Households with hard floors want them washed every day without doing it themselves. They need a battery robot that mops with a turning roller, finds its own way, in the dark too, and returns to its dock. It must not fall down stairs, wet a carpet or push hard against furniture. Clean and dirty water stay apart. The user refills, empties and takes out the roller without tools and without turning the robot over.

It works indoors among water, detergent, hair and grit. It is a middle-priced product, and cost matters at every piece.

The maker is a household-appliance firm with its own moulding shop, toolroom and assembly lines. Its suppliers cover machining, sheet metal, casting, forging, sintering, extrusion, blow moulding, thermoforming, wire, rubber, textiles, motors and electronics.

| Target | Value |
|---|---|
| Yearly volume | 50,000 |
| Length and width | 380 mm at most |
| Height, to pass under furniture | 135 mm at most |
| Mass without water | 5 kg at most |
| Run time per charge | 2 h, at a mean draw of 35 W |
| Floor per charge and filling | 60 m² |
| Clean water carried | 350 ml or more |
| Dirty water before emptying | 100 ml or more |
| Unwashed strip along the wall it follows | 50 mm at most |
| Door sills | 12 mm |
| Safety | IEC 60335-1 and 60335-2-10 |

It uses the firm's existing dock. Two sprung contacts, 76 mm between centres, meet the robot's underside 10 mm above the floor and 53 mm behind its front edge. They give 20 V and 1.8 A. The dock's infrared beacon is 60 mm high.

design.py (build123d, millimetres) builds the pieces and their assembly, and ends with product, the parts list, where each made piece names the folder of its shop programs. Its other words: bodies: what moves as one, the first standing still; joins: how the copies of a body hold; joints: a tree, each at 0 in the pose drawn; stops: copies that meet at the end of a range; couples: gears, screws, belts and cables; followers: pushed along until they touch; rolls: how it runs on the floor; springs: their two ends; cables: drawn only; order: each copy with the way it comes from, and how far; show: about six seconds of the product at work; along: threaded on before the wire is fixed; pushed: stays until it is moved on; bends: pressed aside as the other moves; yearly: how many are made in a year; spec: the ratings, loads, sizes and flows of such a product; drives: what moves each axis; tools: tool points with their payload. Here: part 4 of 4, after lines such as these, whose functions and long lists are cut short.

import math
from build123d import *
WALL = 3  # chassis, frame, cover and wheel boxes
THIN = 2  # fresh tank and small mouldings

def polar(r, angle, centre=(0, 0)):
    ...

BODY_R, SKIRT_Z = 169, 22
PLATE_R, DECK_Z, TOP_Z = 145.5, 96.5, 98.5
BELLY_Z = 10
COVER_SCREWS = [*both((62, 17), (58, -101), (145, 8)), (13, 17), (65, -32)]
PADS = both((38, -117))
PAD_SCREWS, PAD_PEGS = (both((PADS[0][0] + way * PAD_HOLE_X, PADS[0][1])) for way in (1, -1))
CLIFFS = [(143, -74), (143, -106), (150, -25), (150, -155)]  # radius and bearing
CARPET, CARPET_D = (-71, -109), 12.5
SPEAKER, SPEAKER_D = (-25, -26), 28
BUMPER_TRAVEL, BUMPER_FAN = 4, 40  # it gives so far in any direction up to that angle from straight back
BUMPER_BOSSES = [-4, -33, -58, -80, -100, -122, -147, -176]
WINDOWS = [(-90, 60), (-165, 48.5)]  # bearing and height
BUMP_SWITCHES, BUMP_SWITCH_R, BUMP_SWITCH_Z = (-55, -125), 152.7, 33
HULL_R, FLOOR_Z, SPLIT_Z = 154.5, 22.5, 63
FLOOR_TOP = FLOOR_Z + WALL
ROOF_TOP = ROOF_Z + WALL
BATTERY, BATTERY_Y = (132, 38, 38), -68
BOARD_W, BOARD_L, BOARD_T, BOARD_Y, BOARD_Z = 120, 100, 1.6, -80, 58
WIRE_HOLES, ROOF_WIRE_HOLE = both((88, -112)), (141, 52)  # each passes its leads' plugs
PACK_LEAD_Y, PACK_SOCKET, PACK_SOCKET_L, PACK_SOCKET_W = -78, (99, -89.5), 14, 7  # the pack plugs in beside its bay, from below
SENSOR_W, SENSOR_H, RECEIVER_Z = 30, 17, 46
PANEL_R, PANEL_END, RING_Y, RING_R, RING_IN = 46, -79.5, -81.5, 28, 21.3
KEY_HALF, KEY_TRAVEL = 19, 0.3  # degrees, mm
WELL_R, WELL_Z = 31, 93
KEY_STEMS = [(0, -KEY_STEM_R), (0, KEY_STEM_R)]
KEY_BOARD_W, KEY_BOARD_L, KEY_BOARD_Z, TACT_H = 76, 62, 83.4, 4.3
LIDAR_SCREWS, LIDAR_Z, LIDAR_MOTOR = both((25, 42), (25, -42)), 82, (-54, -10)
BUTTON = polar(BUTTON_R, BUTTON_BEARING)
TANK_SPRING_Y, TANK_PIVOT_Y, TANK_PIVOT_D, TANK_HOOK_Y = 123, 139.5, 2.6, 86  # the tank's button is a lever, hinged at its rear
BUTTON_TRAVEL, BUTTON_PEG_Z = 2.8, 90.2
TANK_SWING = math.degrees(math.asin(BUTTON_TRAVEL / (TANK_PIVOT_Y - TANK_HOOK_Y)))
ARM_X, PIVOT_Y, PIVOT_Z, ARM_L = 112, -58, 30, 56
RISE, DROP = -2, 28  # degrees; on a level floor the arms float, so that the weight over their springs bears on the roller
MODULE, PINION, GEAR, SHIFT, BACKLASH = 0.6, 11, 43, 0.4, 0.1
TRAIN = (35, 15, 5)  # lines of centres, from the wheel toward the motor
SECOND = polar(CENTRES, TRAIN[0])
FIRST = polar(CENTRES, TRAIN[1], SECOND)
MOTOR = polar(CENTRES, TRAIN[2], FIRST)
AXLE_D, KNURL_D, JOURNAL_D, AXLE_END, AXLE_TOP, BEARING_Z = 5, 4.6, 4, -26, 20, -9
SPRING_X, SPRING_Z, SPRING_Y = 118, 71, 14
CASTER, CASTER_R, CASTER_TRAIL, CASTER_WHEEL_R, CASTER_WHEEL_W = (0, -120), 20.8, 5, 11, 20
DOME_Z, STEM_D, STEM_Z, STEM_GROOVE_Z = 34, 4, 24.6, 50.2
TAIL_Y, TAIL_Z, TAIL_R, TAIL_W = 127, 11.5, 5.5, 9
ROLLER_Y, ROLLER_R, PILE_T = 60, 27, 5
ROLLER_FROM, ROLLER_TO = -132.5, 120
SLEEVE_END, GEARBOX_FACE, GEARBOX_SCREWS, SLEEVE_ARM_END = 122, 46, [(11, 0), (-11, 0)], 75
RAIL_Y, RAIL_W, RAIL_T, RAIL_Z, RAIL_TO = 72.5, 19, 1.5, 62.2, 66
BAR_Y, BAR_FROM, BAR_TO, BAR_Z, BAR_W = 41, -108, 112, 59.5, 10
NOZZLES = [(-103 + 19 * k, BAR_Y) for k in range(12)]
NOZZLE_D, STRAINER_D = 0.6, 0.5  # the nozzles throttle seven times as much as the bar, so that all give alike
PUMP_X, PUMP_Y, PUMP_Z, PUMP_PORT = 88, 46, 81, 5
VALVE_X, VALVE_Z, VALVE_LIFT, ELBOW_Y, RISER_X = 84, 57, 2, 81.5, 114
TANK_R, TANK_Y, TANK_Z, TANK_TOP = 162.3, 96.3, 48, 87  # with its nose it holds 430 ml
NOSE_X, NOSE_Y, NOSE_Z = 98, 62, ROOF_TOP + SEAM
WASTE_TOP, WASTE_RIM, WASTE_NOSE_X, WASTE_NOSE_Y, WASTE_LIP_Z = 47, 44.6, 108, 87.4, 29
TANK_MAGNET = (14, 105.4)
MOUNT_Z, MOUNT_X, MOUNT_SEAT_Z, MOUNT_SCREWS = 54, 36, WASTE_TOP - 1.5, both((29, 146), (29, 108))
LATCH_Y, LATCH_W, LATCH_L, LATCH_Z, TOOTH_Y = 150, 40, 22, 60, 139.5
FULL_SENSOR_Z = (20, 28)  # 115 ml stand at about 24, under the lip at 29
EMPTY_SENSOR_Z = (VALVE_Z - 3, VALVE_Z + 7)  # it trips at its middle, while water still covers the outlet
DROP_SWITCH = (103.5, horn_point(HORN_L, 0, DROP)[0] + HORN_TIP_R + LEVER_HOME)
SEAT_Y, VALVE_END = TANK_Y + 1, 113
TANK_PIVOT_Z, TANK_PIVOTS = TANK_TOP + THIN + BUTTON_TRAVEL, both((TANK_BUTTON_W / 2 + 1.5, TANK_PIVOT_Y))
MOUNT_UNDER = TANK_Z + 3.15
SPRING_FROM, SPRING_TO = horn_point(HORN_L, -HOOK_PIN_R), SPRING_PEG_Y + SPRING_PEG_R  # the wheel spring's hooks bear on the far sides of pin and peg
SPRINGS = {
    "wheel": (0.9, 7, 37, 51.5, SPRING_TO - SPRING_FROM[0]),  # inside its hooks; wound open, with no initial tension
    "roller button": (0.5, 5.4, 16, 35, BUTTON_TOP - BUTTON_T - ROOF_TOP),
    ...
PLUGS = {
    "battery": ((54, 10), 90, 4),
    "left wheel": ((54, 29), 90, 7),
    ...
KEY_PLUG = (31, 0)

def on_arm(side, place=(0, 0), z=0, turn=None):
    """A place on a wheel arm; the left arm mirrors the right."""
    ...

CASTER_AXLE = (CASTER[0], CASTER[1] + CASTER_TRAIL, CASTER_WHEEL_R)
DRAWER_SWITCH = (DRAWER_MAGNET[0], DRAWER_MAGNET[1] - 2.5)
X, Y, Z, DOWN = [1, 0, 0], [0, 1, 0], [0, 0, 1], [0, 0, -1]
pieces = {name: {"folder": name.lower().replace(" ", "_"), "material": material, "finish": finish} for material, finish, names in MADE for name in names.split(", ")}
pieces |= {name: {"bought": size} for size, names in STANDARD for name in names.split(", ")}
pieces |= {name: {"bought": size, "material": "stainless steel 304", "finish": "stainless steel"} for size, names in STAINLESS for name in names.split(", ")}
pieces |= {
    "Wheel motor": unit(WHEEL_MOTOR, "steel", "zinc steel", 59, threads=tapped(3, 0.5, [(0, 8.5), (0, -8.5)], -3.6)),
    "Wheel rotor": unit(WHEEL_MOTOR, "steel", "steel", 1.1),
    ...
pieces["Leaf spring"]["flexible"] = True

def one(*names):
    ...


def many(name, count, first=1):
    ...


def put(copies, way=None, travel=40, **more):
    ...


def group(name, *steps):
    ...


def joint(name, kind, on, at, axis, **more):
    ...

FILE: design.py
def stop(name, at, *between):
    return {"joint": name, "at": at, "between": list(between)}


def spring(copy, body, start, other, end):
    return {"copy": copy, "from": [body, list(start)], "to": [other, list(end)]}


bodies = {
    "frame": one("Chassis"),
    "bumper": one("Bumper", "Bumper strip", "Retainer") + many("Retainer screw", len(BUMPER_BOSSES)),
    "caster": one("Caster body", "Caster stem", "Stem clip", "Caster pin"),
    "caster wheel": one("Caster wheel"),
    "lidar": one("Lidar head"),
    "lidar motor": one("Lidar pulley"),
    "roller drive": one("Roller shaft", "Drive dog", "Dog pin", "Dog clip", "Roller bearing inner"),
    "drawer": one("Drawer front", "Hood", "Hood rail", "End carrier", "Stub washer", "Stub screw", "Scraper",
        "Hair comb", "Drawer magnet") + ["Roller bearing inner-2"] + many("Rail screw", 3) + many("Carrier screw", 2) + many("Scraper screw", 4),
    "roller": one("Roller tube", "Roller pile", "Roller cap") + ["Roller bearing outer-2"],
    "roller button": one("Roller button", "Drawer catch"),
    "fresh tank": one("Fresh tank", "Fresh lid", "Tank wall", "Tank top", "Tank button spring", "Fill plug", "Cleaning tool", "Valve body", "Valve spring", "Strainer"),
    "tank button": one("Tank button"),
    "poppet": one("Poppet", "Poppet seal"),
    "waste tank": one("Waste tray", "Waste lid", "Latch mount", "Waste latch spring", "Tail pin", "Tank magnet") + many("Mount screw", len(MOUNT_SCREWS)),
    "waste latch": one("Waste latch"),
    "tail wheel": one("Tail wheel"),
    "power key": one("Key", "Key plunger"),
    "dock key": ["Key-2", "Key plunger-2"],
}

joints = [
    joint("bumper", "slide", "frame", (0, -BODY_R, 60), Y, range=[0, BUMPER_TRAVEL]),
    joint("caster", "hinge", "frame", (*CASTER, DOME_Z + 5), Z),
    joint("caster wheel", "hinge", "caster", CASTER_AXLE, X),
    joint("lidar", "hinge", "frame", (0, 0, LIDAR_Z + 4), Z),
    joint("lidar motor", "hinge", "frame", (*LIDAR_MOTOR, LIDAR_Z - 4), Z),
    joint("roller drive", "hinge", "frame", (GEARBOX_FACE, ROLLER_Y, ROLLER_R), X),
    joint("roller button", "slide", "frame", (*BUTTON, DECK_Z), DOWN, range=[0, BUTTON_TRAVEL]),
    joint("drawer", "slide", "frame", (0, RAIL_Y, RAIL_Z), [-1, 0, 0], range=[0, 260], comes_out=True, after={"roller button": BUTTON_TRAVEL}),
    joint("roller", "hinge", "drawer", (ROLLER_FROM, ROLLER_Y, ROLLER_R), X),
    joint("fresh tank", "slide", "frame", (0, TANK_Y, NOSE_Z), Y, range=[0, 40], comes_out=True, after={"tank button": TANK_SWING}),
    joint("tank button", "hinge", "fresh tank", (0, TANK_PIVOT_Y, TANK_PIVOT_Z), X, range=[0, TANK_SWING]),
    joint("poppet", "slide", "fresh tank", (VALVE_X, SEAT_Y, VALVE_Z), Y, range=[-VALVE_LIFT, 0]),
    joint("waste tank", "slide", "fresh tank", (0, LATCH_Y, MOUNT_UNDER), Y, range=[0, 85], comes_out=True, after={"waste latch": BUTTON_TRAVEL}),
    joint("waste latch", "slide", "waste tank", (0, LATCH_Y, MOUNT_Z), DOWN, range=[0, BUTTON_TRAVEL]),
    joint("tail wheel", "hinge", "waste tank", (0, TAIL_Y, TAIL_Z), X),
    *(joint(name, "slide", "frame", (x, RING_Y + y, WELL_Z), DOWN, range=[0, KEY_TRAVEL], holds_by=[f"Key switch-{n}", f"Key plunger-{n}"])
        for n, name, (x, y) in zip((1, 2), ("power key", "dock key"), KEY_STEMS)),
]
stops = [
    stop("bumper", 0, "Retainer-1", "Chassis-1"),
    stop("bumper", BUMPER_TRAVEL, "Retainer-1", "Chassis-1"),
    stop("roller button", 0, "Roller button-1", "Upper frame-1"),
    stop("roller button", BUTTON_TRAVEL, "Roller button-1", "Chassis-1"),
    stop("tank button", 0, "Tank button-1", "Tank top-1"),
    stop("tank button", TANK_SWING, "Tank button-1", "Fresh lid-1"),
    stop("waste latch", 0, "Waste latch-1", "Latch mount-1"),
    stop("waste latch", BUTTON_TRAVEL, "Waste latch-1", "Waste lid-1"),
]
couples = [
    {"follows": "lidar motor", "drive": "lidar", "between": one("Lidar pulley", "Lidar head"), "belt": "Lidar belt-1"},
]
drives = [
    {"joint": "roller drive", "by": one("Roller motor", "Roller shaft"), "rated": 0.35, "peak": 0.8, "speed": 1800},  # at 1.5 A, and at the 3 A cut-off
    {"joint": "lidar", "by": one("Lidar base", "Lidar pulley"), "rated": 0.005, "peak": 0.015, "speed": 1800},
]
springs = [
    spring("Roller button spring-1", "frame", (*BUTTON, ROOF_TOP), "roller button", (*BUTTON, ROOF_TOP + SPRINGS["roller button"][4])),
    spring("Tank button spring-1", "fresh tank", (0, TANK_SPRING_Y, TANK_TOP + THIN), "tank button", (0, TANK_SPRING_Y, TANK_TOP + THIN + SPRINGS["tank button"][4])),
    spring("Waste latch spring-1", "waste tank", (0, LATCH_Y, WASTE_TOP), "waste latch", (0, LATCH_Y, LATCH_Z - THIN)),
    spring("Valve spring-1", "fresh tank", (VALVE_X, VALVE_END, VALVE_Z), "poppet", (VALVE_X, VALVE_END - SPRINGS["valve"][4], VALVE_Z)),
]
bends = [[leaf, "Bumper-1"] for leaf in ("Leaf spring-1", *many("Bumper switch lever", 2))]
JOINED = [
    # double-sided tape
    ("glue", "Top plate, Upper frame", "Control panel, Upper frame", "Badge, Turret guard", "Bumper strip, Bumper", "Icon window, Key ring", "Tank top, Fresh lid"),
    ("glue", "Speaker, Chassis", "Level sensor, Chassis", "Waste sensor, Chassis", "Battery pad, Chassis", "Pump pad, Chassis", "Carpet sensor, Chassis"),
    # adhesive
    ("glue", "Tank wall, Fresh lid", "Roller pile, Roller tube", "Drawer catch, Roller button", "Drawer magnet, Hood", "Heat pad, Roller motor"),
    # ultrasonic welds
    ("weld", "Fresh tank, Fresh lid", "Valve body, Fresh tank", "Strainer, Valve body", "Water bar, Bar lid", "Seal keeper, Water socket"),
    ("press", "Caster stem, Caster body", "Lip seal, Motor sleeve", "Roller bearing outer, Motor sleeve", "Dog pin, Roller shaft"),
    ("press", "Roller bearing inner, Roller shaft"),  # a transition fit, drawn at its nominal size
    # rubber, stretched or squeezed
    ("press", "Sleeve cap, Motor sleeve", "Poppet seal, Poppet", "Socket seal, Water socket", "Fill plug, Fresh lid", "Roller strip, Bottom cover"),
    ("press", "Suction hose, Water socket", "Suction hose, Pump", "Feed hose, Pump", "Feed hose, Bar lid"),
    ("snap", "Caster pin, Caster body", "Tail pin, Waste tray", "Roller tube, Roller cap", "Waste lid, Waste tray", "Battery socket, Chassis"),
    ("rests", "Cleaning tool, Fresh lid"),
]
joins = [[*one(*names.split(", ")), kind] for kind, *pairs in JOINED for names in pairs]
joins.append(["Roller bearing outer-2", "Roller cap-1", "press"])
joins += [[copy, "Chassis-1", "glue"] for copy in many("Cliff sensor", len(CLIFFS)) + many("Hall switch", 2)]  # tape, in their seats
joins += [[copy, "Key board-1", "solder"] for copy in many("Key switch", 2)]
joins += [[copy, "Motor sleeve-1", "glue"] for copy in many("Gearbox screw", 2)]  # thread locker, which also seals their holes
modules = []

for n, side, hand in ((1, 1, "left"), (2, -1, "right")):
    own = lambda *names: [f"{name}-{n}" for name in names]
    box, case, cover = one(*(f"{hand.title()} {name}" for name in ("wheel box", "gear case", "gear cover")))
    first, second = many("Cluster gear", 2, 2 * n - 1)
    pins, motor_screws, cover_screws = many("Gear pin", 2, 2 * n - 1), many("Motor screw", 2, 2 * n - 1), many("Gear cover screw", 3, 3 * n - 2)
    arm, wheel, rotor, first_stage, second_stage = (f"{hand} {name}" for name in ("arm", "wheel", "rotor", "first gear", "second gear"))
    outward, inward = [side, 0, 0], [-side, 0, 0]
    bodies |= {
        arm: [case, cover, *pins, *motor_screws, *cover_screws, *own("Wheel motor", "Motor seal", "Axle bearing outer")],
        wheel: own("Axle", "Output gear", "Wheel hub", "Tyre", "Hub cap", "Axle bearing inner"),
        rotor: own("Wheel rotor", "Pinion"),
        first_stage: [first],
        second_stage: [second],
    }
    joints.append(joint(arm, "hinge", "frame", (side * ARM_X, PIVOT_Y, PIVOT_Z), [-1, 0, 0], range=[RISE, DROP], lifted=True))
    joints += [joint(name, "hinge", arm, on_arm(side, place, z).position, X) for name, place,
        z in ((wheel, (0, 0), BEARING_Z + 2), (second_stage, SECOND, 10), (first_stage, FIRST, 6), (rotor, MOTOR, -5))]
    stops += [stop(arm, RISE, case, box), stop(arm, DROP, case, box)]
    train = [(wheel, f"Output gear-{n}"), (second_stage, second), (first_stage, first), (rotor, f"Pinion-{n}")]
    couples += [{"follows": b, "drive": a, "ratio": -GEAR / PINION, "between": [small_gear, large_gear]} for (a, large_gear), (b, small_gear) in zip(train, train[1:])]
    drives.append({"joint": wheel, "by": own("Wheel motor", "Wheel rotor"), "rated": 0.15, "peak": 0.6, "speed": 640})  # 59.7 to 1; peak at the bridge's 0.94 A limit
    springs.append(spring(f"Wheel spring-{n}", "frame", (side * SPRING_X, SPRING_TO, SPRING_Z), arm, (side * SPRING_X, SPRING_FROM[0], SPRING_Z)))
    bends.append([f"Drop switch lever-{n}", case])
    joins += [[*pair, "press"] for pair in (own("Output gear", "Axle"), own("Axle bearing inner", "Axle"), own("Tyre", "Wheel hub"), own("Wheel hub", "Axle"),
        [f"Axle bearing outer-{n}", case], [f"Pivot pin-{n}", box], *([pin, case] for pin in pins))]
    joins += [[*pair, "glue"] for pair in (own("Hub cap", "Wheel hub"), own("Pinion", "Wheel rotor"), [f"Motor seal-{n}", case])]
    joins += [[screw, case, "glue"] for screw in motor_screws]  # locking varnish under the heads
    modules += [
        group(f"{hand} tyre", put(own("Wheel hub")), put(own("Tyre"), inward)),
        group(
            arm,
            put([case]),
            put(own("Axle bearing outer", "Axle bearing inner"), outward),
            put(pins, outward),
            put(own("Wheel motor", "Wheel rotor"), inward, 50),
            put(motor_screws, outward),
            put(own("Motor seal"), inward),
            put(own("Pinion"), outward),
            put(own("Axle"), outward, 60),
            put([first], outward),
            put([second], outward),
            put(own("Output gear"), outward),
            put([cover], outward),
            put(cover_screws, outward),
            put([f"@{hand} tyre"], inward, 50),
            put(own("Hub cap"), inward),
        ),
        group(
            f"{hand} module",
            put([box]),
            put([f"@{arm}"], DOWN, 70),
            put(own("Pivot pin"), outward, 70),
            put(own("Drop switch", "Drop switch lever"), Z),
            put(many("Drop switch screw", 2, 2 * n - 1), Z),
            put(own("Wheel spring"), Z),
        ),
    ]

BACK, FRONT, RIGHT = Y, [0, -1, 0], [-1, 0, 0]
order = [
    *modules,
    *(group(f"{name} wheel and pin".lower(), put(one(f"{name} wheel")), put(one(f"{name} pin"), X)) for name in ("Caster", "Tail")),
    group("caster", put(one("Caster body")), put(one("Caster stem"), Z), put(["@caster wheel and pin"], DOWN)),
    group("water bar", put(one("Water bar")), put(one("Bar lid"), Z)),
    group("socket", put(one("Water socket")), put(one("Socket seal"), BACK), put(one("Seal keeper"), BACK)),
    group("roller motor", put(one("Roller motor", "Roller shaft")), put(one("Heat pad"), in_place="wound")),
    group(
        "roller drive",
        put(one("Motor sleeve")),
        put(one("Roller bearing outer", "Roller bearing inner"), RIGHT),
        put(["@roller motor"], X, 120),
        put(many("Gearbox screw", 2), RIGHT),
        put(one("Lip seal"), RIGHT),
        put(one("Dog pin"), BACK),
        put(one("Drive dog"), RIGHT),
        put(one("Dog clip"), path=[[0, -8, 0], [-30, 0, 0]]),
        put(one("Sleeve cap"), X),
    ),
    group("key board", put(one("Key board")), put(one("Key switch", "Key plunger"), Z), put(["Key switch-2", "Key plunger-2"], Z)),
    group(
        "top",
        put(one("Upper frame")),
        put(one("Turret guard"), DOWN, 60),
        put(many("Guard screw", 3), DOWN),
        put(one("Lidar base", "Lidar head", "Lidar pulley", "Lidar belt"), DOWN, 60),
        put(many("Lidar screw", 4), DOWN),
        put(["@key board"], DOWN),
        put(many("Key board screw", 4), DOWN),
    ),
    group("roller", put(one("Roller tube")), put(one("Roller pile"), X, 260)),
    group("cover", put(one("Bottom cover")), put(one("Roller strip"), Z)),
    group("cap", put(one("Roller cap")), put(["Roller bearing outer-2", "Roller bearing inner-2"], X)),
    group("carrier", put(one("End carrier")), put(["@cap"], X), put(one("Stub washer"), X), put(one("Stub screw"), X)),
    group(
        "drawer",
        put(one("Hood")),
        put(one("Drawer magnet"), Z),
        put(one("Scraper"), DOWN),
        put(one("Hair comb"), DOWN),
        put(many("Scraper screw", 4), DOWN),
        put(one("Hood rail"), Z),
        put(many("Rail screw", 3), Z),
        put(["@carrier"], DOWN, 70),
        put(one("Drawer front"), RIGHT),
        put(many("Carrier screw", 2), DOWN, 70),
        put(["@roller"], path=[[16, 0, 0], [0, 0, -70]]),
    ),
    group("poppet", put(one("Poppet")), put(one("Poppet seal"), FRONT)),
    group("valve", put(one("Valve body")), put(["@poppet"], BACK), put(one("Valve spring"), BACK), put(one("Strainer"), BACK)),
    group(
        "fresh tank",
        put(one("Fresh tank")),
        put(["@valve"], FRONT, 60),
        put(one("Fresh lid"), Z),
        put(one("Fill plug", "Cleaning tool"), Z),
        put(one("Tank wall"), Z, 60),
        put(one("Tank button spring"), Z),
        put(one("Tank button"), Z),
        put(one("Tank top"), Z),
    ),
    group(
        "waste lid",
        put(one("Waste lid")),
        put(one("Waste latch spring", "Tank magnet"), Z),
        put(one("Waste latch"), Z),
        put(one("Latch mount"), Z),
        put(many("Mount screw", len(MOUNT_SCREWS)), DOWN),
    ),
    group("waste tank", put(one("Waste tray")), put(["@tail wheel and pin"], DOWN), put(["@waste lid"], Z)),
    group(
        "body",
        put(one("Chassis")),
        put(["@caster"], DOWN, 60),
        put(one("Stem clip"), path=[[-8, 0, 0], [0, 0, 40]]),
        put(["@water bar"], DOWN, 70),
        put(many("Bar screw", 2), DOWN, 70),
        put(["@socket"], DOWN, 70),
        put(many("Socket screw", 2), DOWN, 70),
        put(one("Level sensor", "Waste sensor", "Battery socket") + ["Hall switch-2"], DOWN, 70),
        put(["@roller drive"], DOWN, 70),
        put(many("Sleeve screw", 2), DOWN, 70),
        put(one("Arm screw", "Pump pad", "Hall switch") + many("Counterweight", 2), Z, 50),
        put(many("Weight screw", 2), DOWN),
        put(one("Pump"), Z),
        put(many("Pump screw", 2), Z),
        put(one("Suction hose", "Feed hose"), in_place="threaded"),
        put(["@left module", "@right module"], DOWN, 90),
        put(many("Box screw", 8), DOWN),
        put(one("Speaker", "Leaf spring"), Z, 60),
        *(put([f"Bumper switch-{n}", f"Bumper switch lever-{n}"], Z, 60) for n in (1, 2)),
        put(many("Leaf screw", 2) + many("Bumper switch screw", 4), Z, 60),
        put(one("Dock receiver", "Wall sensor", "Main board"), Z),
        put(many("Board screw", 4), Z),
        put(one("Roller button spring"), Z),
        put(one("Drawer catch"), DOWN, 70),
        put(one("Roller button"), Z),
        put(["@fresh tank"], BACK, 120),  # the water's way is tested for leaks while it lies open
        put(["@top"], Z, 50),
        put(many("Frame screw", 4), DOWN, 70),
        put(many("Roof screw", 2), DOWN, 70),
        put(one("Left panel"), X),
        put(many("Panel screw", 2), DOWN, 70),
        put(one("Bumper"), FRONT, 180),
        put(one("Bumper strip"), DOWN),
        put(one("Retainer"), DOWN),
        put(many("Retainer screw", len(BUMPER_BOSSES)), DOWN),
        put(one("Key ring"), Z),
        put(many("Key", 2), Z),
        put(one("Icon window"), Z),
        put(one("Control panel"), Z),
        put(one("Top plate", "Badge"), Z),
        put(one("Battery pad"), DOWN, 60),
        put(one("Battery", "Carpet sensor") + many("Cliff sensor", 4) + many("Charging pad", 2), DOWN, 60),
        put(many("Pad screw", 2), DOWN),
        put(["@cover"], DOWN),
        put(many("Cover screw", len(COVER_SCREWS) + 1), DOWN),
        put(["@drawer"], RIGHT, 300, aside={copy: [0, 0, -BUTTON_TRAVEL] for copy in bodies["roller button"]}),
    ),
    # the waste tank and the body slide together with the latch pressed
    put(["@waste tank"]),
    put(["@body"], FRONT, 120, aside={"Waste latch-1": [0, 0, -BUTTON_TRAVEL]}),
]


def lead(d, colour, *corners):
    """A lead along straight runs, which bend at three diameters or more."""
    corners = [Vector(c) for c in corners]
    ways = [(b - a).normalized() for a, b in zip(corners, corners[1:])]
    through = [(corners[0], ways[0])]
    for corner, before, after in zip(corners[1:], ways, ways[1:]):
        short = 3.1 * d * math.tan(math.radians(before.get_angle(after)) / 2)
        through += [(corner - before * short, before), (corner + after * short, after)]
    through.append((corners[-1], ways[-1]))
    return {"d": d, "finish": f"{colour} plastic", "through": [["frame", list(at), list(way)] for at, way in through]}


def from_plug(name, along, z):
    """Out of a plug of the main board, and up to the height at which the lead runs."""
    (x, y), turn, _ = PLUGS[name]
    x, y = polar(along, turn, (x, BOARD_Y + y))
    return (x, y, BOARD_Z + BOARD_T + 3), (x, y, z)


def side_leads(side, hand):
    sided = lambda *points: [(side * x, y, z) for x, y, z in points]
    under_floor = lambda dx, dy, high, low: sided((WIRE_HOLES[0][0] + dx, WIRE_HOLES[0][1] + dy, high), (WIRE_HOLES[0][0] + dx, WIRE_HOLES[0][1] + dy, low))
    motor_plug = on_arm(side, polar(13.5, TRAIN[2] + 90, MOTOR), -33.3).position
    # both leads of the wheel module lie in loops, so that it can be drawn out below and unplugged
    motor = lead(2.4, "black", *from_plug(f"{hand} wheel", -2, 76), *sided((104, -61, 76), (104, -44, 76), (88, -45, 73)))
    motor["through"].append([f"{hand} arm", list(motor_plug), DOWN])
    return [
        motor,
        lead(1.6, "grey", *from_plug(f"{hand} wheel", 5, 73), *sided((70, -20, 73), (98, -6, 73), (DROP_SWITCH[0], -17, 66), (DROP_SWITCH[0], DROP_SWITCH[1] + 2.9, 66))),
        lead(1.6, "grey", *from_plug(f"{hand} loom", 4, 71), *sided((88, -86, 71), (102, -102, 71), (102, -102, 36), (*polar(BUMP_SWITCH_R - 2.9, BUMP_SWITCHES[0] + 2.5), 36))),
        lead(2, "white", *from_plug(f"{hand} loom", -3, 74), *under_floor(-2.2, -0.8, 74, 19.5), *sided((76, -119.3, 19.5), (64, -119.3, 19.5), (58, -127, 19.5), (57, -133.2, 19.5),
            (51, -134.6, 19.5))),
        lead(2, "white", *from_plug(f"{hand} loom", -0.5, 77), *sided((76, -107, 77)), *under_floor(2.2, 0.8, 77, 19.5), *sided((124, -89, 19.5), (130.9, -74.3, 19.5))),
        lead(1.5, "red" if side > 0 else "black", *from_plug("plus pad" if side > 0 else "minus pad", 0, 71), *under_floor(0.4, -2.8, 71, 16.6),
            *sided((70, -117, 15.6), (60, -117, 14.6), (PAD_SCREWS[0][0] + 2.1, PADS[0][1], 14.6))),
    ]


def battery_leads(d, colour, pin, pole):
    """From the board down to the socket in the floor, and the pack's own lead, which is plugged in from below beside its bay."""
    (x, y), low = (PACK_SOCKET[0] + 4 * pole, PACK_SOCKET[1]), BELLY_Z + WALL + 3
    start, rise = from_plug("battery", pin, 79)
    out = PACK_LEAD_Y + 2.5 * pole
    return [lead(d, colour, start, rise, (x, y, 79), (x, y, FLOOR_Z + 14)),
        lead(d, colour, (BATTERY[0] / 2, out, low), (x - 14, out, low), (x, y, low), (x, y, FLOOR_Z - 1.2))]


# Supply rails
#   BAT    14.4 V from the pack (16.8 V full), 5 A fuse; always live, and under 0.1 mA when the robot is off
#   DOCK   20 V 1.8 A from the two charging pads, clamped; a BQ24610 charges BAT from it with 1.9 A to 16.76 V, by itself and also from flat
#   VBAT   from BAT through the main switch; 2.4 A at work, 4.2 A with both wheels stalled
#          The power key or the dock closes the switch, and only the controller's pulses keep it closed: all stops when they end.
#   +5V    step-down converter from VBAT, 0.7 A: lidar, voice, key board
#   +3V3   linear regulator from +5V, 0.4 A: controller, radio, gyro, sensors
# Loads and inputs, each with its plug on the main board
#   wheel motors      a DRV8871 bridge each, limited to 0.94 A; Hall encoders to the controller, which cuts off a wheel that stands still under power for 0.5 s; "left wheel", "right wheel"
#   wheel-drop switches   inputs that stop all drives when the robot is lifted; in the wheel plugs
#   roller motor      low-side CSD17307 with diode and jam shunt, 1.5 A, cut off at 3 A; its thermistor slows it from 80 C; "roller"
#   pump              low-side AO3400 with diode, 0.2 A; "pump"
#   lidar             +5V, serial line to the mapping module, belt motor on a low-side AO3400; "lidar"
#   bumper switches, cliff sensors   controller inputs; "left loom", "right loom", which also takes carpet and wall sensor
#   fresh and waste level sensors, dock receiver   controller inputs; "level", "waste", "dock"
#   Hall switches     inputs that keep pump and roller off while the drawer or the waste tank is out; "drawer", "level"
#   speaker           PAM8302 amplifier; "speaker"
#   keys and lamps    nine cores to the key board; "keys". The power key stops all drives; there are no brakes.
KEY_LEADS = [(1, "red", -8, KEY_PLUG[0], 68.6), (1, "black", -6, KEY_PLUG[0], 69.8), (2.5, "grey", 3, KEY_PLUG[0] + 1, 72)]  # supply, return and seven signal cores
HALL_CORES = [("red", -2), ("black", 0), ("yellow", 2)]  # supply, return and signal
cables = [
    *(part for core in ((1.5, "red", -5.9, -1), (1, "yellow", -2, 0), (1.5, "black", 5.9, 1)) for part in battery_leads(*core)),
    *side_leads(1, "left"),
    *side_leads(-1, "right"),
    lead(1.8, "blue", *from_plug("right loom", 1.8, 71), (-76, -104, 71), (-87, -109.3, 71), (-87, -109.3, 19), (CARPET[0] - CARPET_D / 2, CARPET[1], 19)),
    lead(1.8, "blue", *from_plug("right loom", 6, 77), (-130, -66, 77), (*polar(HULL_R - 5, WINDOWS[1][0]), 77), (*polar(HULL_R - 5, WINDOWS[1][0]), SPLIT_Z)),
    lead(1.8, "blue", *from_plug("dock", 0, 77), (0, 5 - HULL_R, 77), (0, 5 - HULL_R, WINDOWS[0][1] + SENSOR_H / 2)),
    lead(2.6, "black", *from_plug("roller", 0, 78), (70, -8, 78), (100, 29, 78), (139.5, 29, 78), (139.5, 51, 78), (139.5, 51, ROLLER_R), (129, 52, ROLLER_R),
        (GEARBOX_FACE + 68, 52, ROLLER_R)),
    *(lead(1.2, colour, *from_plug("pump", pin, 72.3), (20 + pin, 34, 72.3), (20 + pin, 49 - pin, 73), (PUMP_X - 52, 49 - pin, 74)) for colour, pin in (("black", -1), ("red", 1))),
    lead(1.6, "blue", *from_plug("level", 0, 74.8), (66, -6, 74.8), (98, 33, 74.8), (137.3, 33, 74.8), (137.3, 53.6, 74.8), (137.3, 53.6, 48.7), (137.3, 71, 48.7),
        (118, 86.5, 48.7), (76, 86.5, 48.7), (60, 91, 48.7), (60, 91, EMPTY_SENSOR_Z[0])),
    *(lead(1, colour, (45, 91, VALVE_Z + pin), (40, 91, VALVE_Z + pin), (24, 91, TANK_Z + 4 + pin), (TANK_MAGNET[0] + 5, 91, TANK_Z + 4 + pin)) for colour, pin in HALL_CORES),
    *(lead(1, colour, *from_plug("drawer", pin, 72.3), *((DRAWER_SWITCH[0] + pin, y, z) for y, z in ((34, 72.3), (44, ROOF_TOP + 1), (DRAWER_SWITCH[1] - 3.5, ROOF_TOP + 1))))
        for colour, pin in HALL_CORES),
    lead(1.2, "blue", *from_plug("waste", 0, 70.4), (66, -6, 70.4), (98, 33, 70.4), (137.5, 33, 70.4), (137.5, 50.8, 70.4), (137.5, 50.8, 44), (136, 76, 44),
        (122.5, 83, 44), (119.4, 96.2, 44), (119.4, 96.2, FULL_SENSOR_Z[1])),
    *(lead(1, colour, *from_plug("speaker", pin, 72), (SPEAKER[0] + pin, SPEAKER[1] + 4, 72), (SPEAKER[0] + pin, SPEAKER[1] + 4, FLOOR_TOP + 10))
        for colour, pin in (("red", -1), ("black", 1))),
    # service loops of 160 mm: the upper frame stands on edge beside the board while these are plugged in
    lead(2.6, "black", *from_plug("lidar", 0, 73), (-37, -104, 73), (-14, -104, 73), (-14, -48, 74), (-14, -38.5, LIDAR_Z - 4), (*polar(31, -110), LIDAR_Z - 4)),
    *(lead(d, colour, *from_plug("keys", pin, z), (2, -120, z), (2, -58, z), (x, -58, z), (x, RING_Y + pin, z), (x, RING_Y + pin, KEY_BOARD_Z - 3)) for d, colour, pin, x, z in KEY_LEADS),
]

product = {
    "name": "Roller floor-mopping robot",
    "yearly": 50000,
    "pieces": pieces,
    "bodies": bodies,
    "joins": joins,
    "joints": joints,
    "stops": stops,
    "couples": couples,
    "followers": [{"joint": "poppet", "between": one("Poppet", "Water socket"), "toward": -1}, {"joint": "roller", "between": one("Roller tube", "Drive dog"), "pushed": True}],
    "springs": springs,
    "bends": bends,
    "drives": drives,
    "tools": [{"on": "Fresh tank-1", "at": [0, 115, 68], "payload_kg": 0.43}],
    "rolls": {"along": FRONT, "wheels": [["left wheel", "Tyre-1"], ["right wheel", "Tyre-2"], ["caster wheel", "Caster wheel-1"]]},
    "cables": cables,
    "order": order,
    "show": [
        {"move": {"power key": KEY_TRAVEL, "lidar": 360}, "seconds": 0.6},
        {"move": {"power key": 0, "roll": 350, "roller drive": 2160, "lidar": 2520}, "seconds": 2.6, "steady": True},
        {"move": {"bumper": BUMPER_TRAVEL, "roller drive": 2400, "lidar": 2760}, "seconds": 0.3, "steady": True},
        {"move": {"bumper": 0, "roll": 0, "caster": 180, "roller drive": 4320, "lidar": 4680}, "seconds": 2.3, "steady": True},
        {"move": {"roller button": BUTTON_TRAVEL}, "seconds": 0.3},
        {"move": {"drawer": 90}, "seconds": 1},
    ],
    "spec": {
        "size": [340, 340, 120],
        "grams": 4500,
        "volts": 14.4,
        "watts": 35,
        "run_hours": 2,
        "flows": [{"of": "water", "bar": 0.2, "in": [VALVE_X - 20, 110, 60], "out": [*NOZZLES[5], BAR_Z - 2], "bore": STRAINER_D}],
    },
}
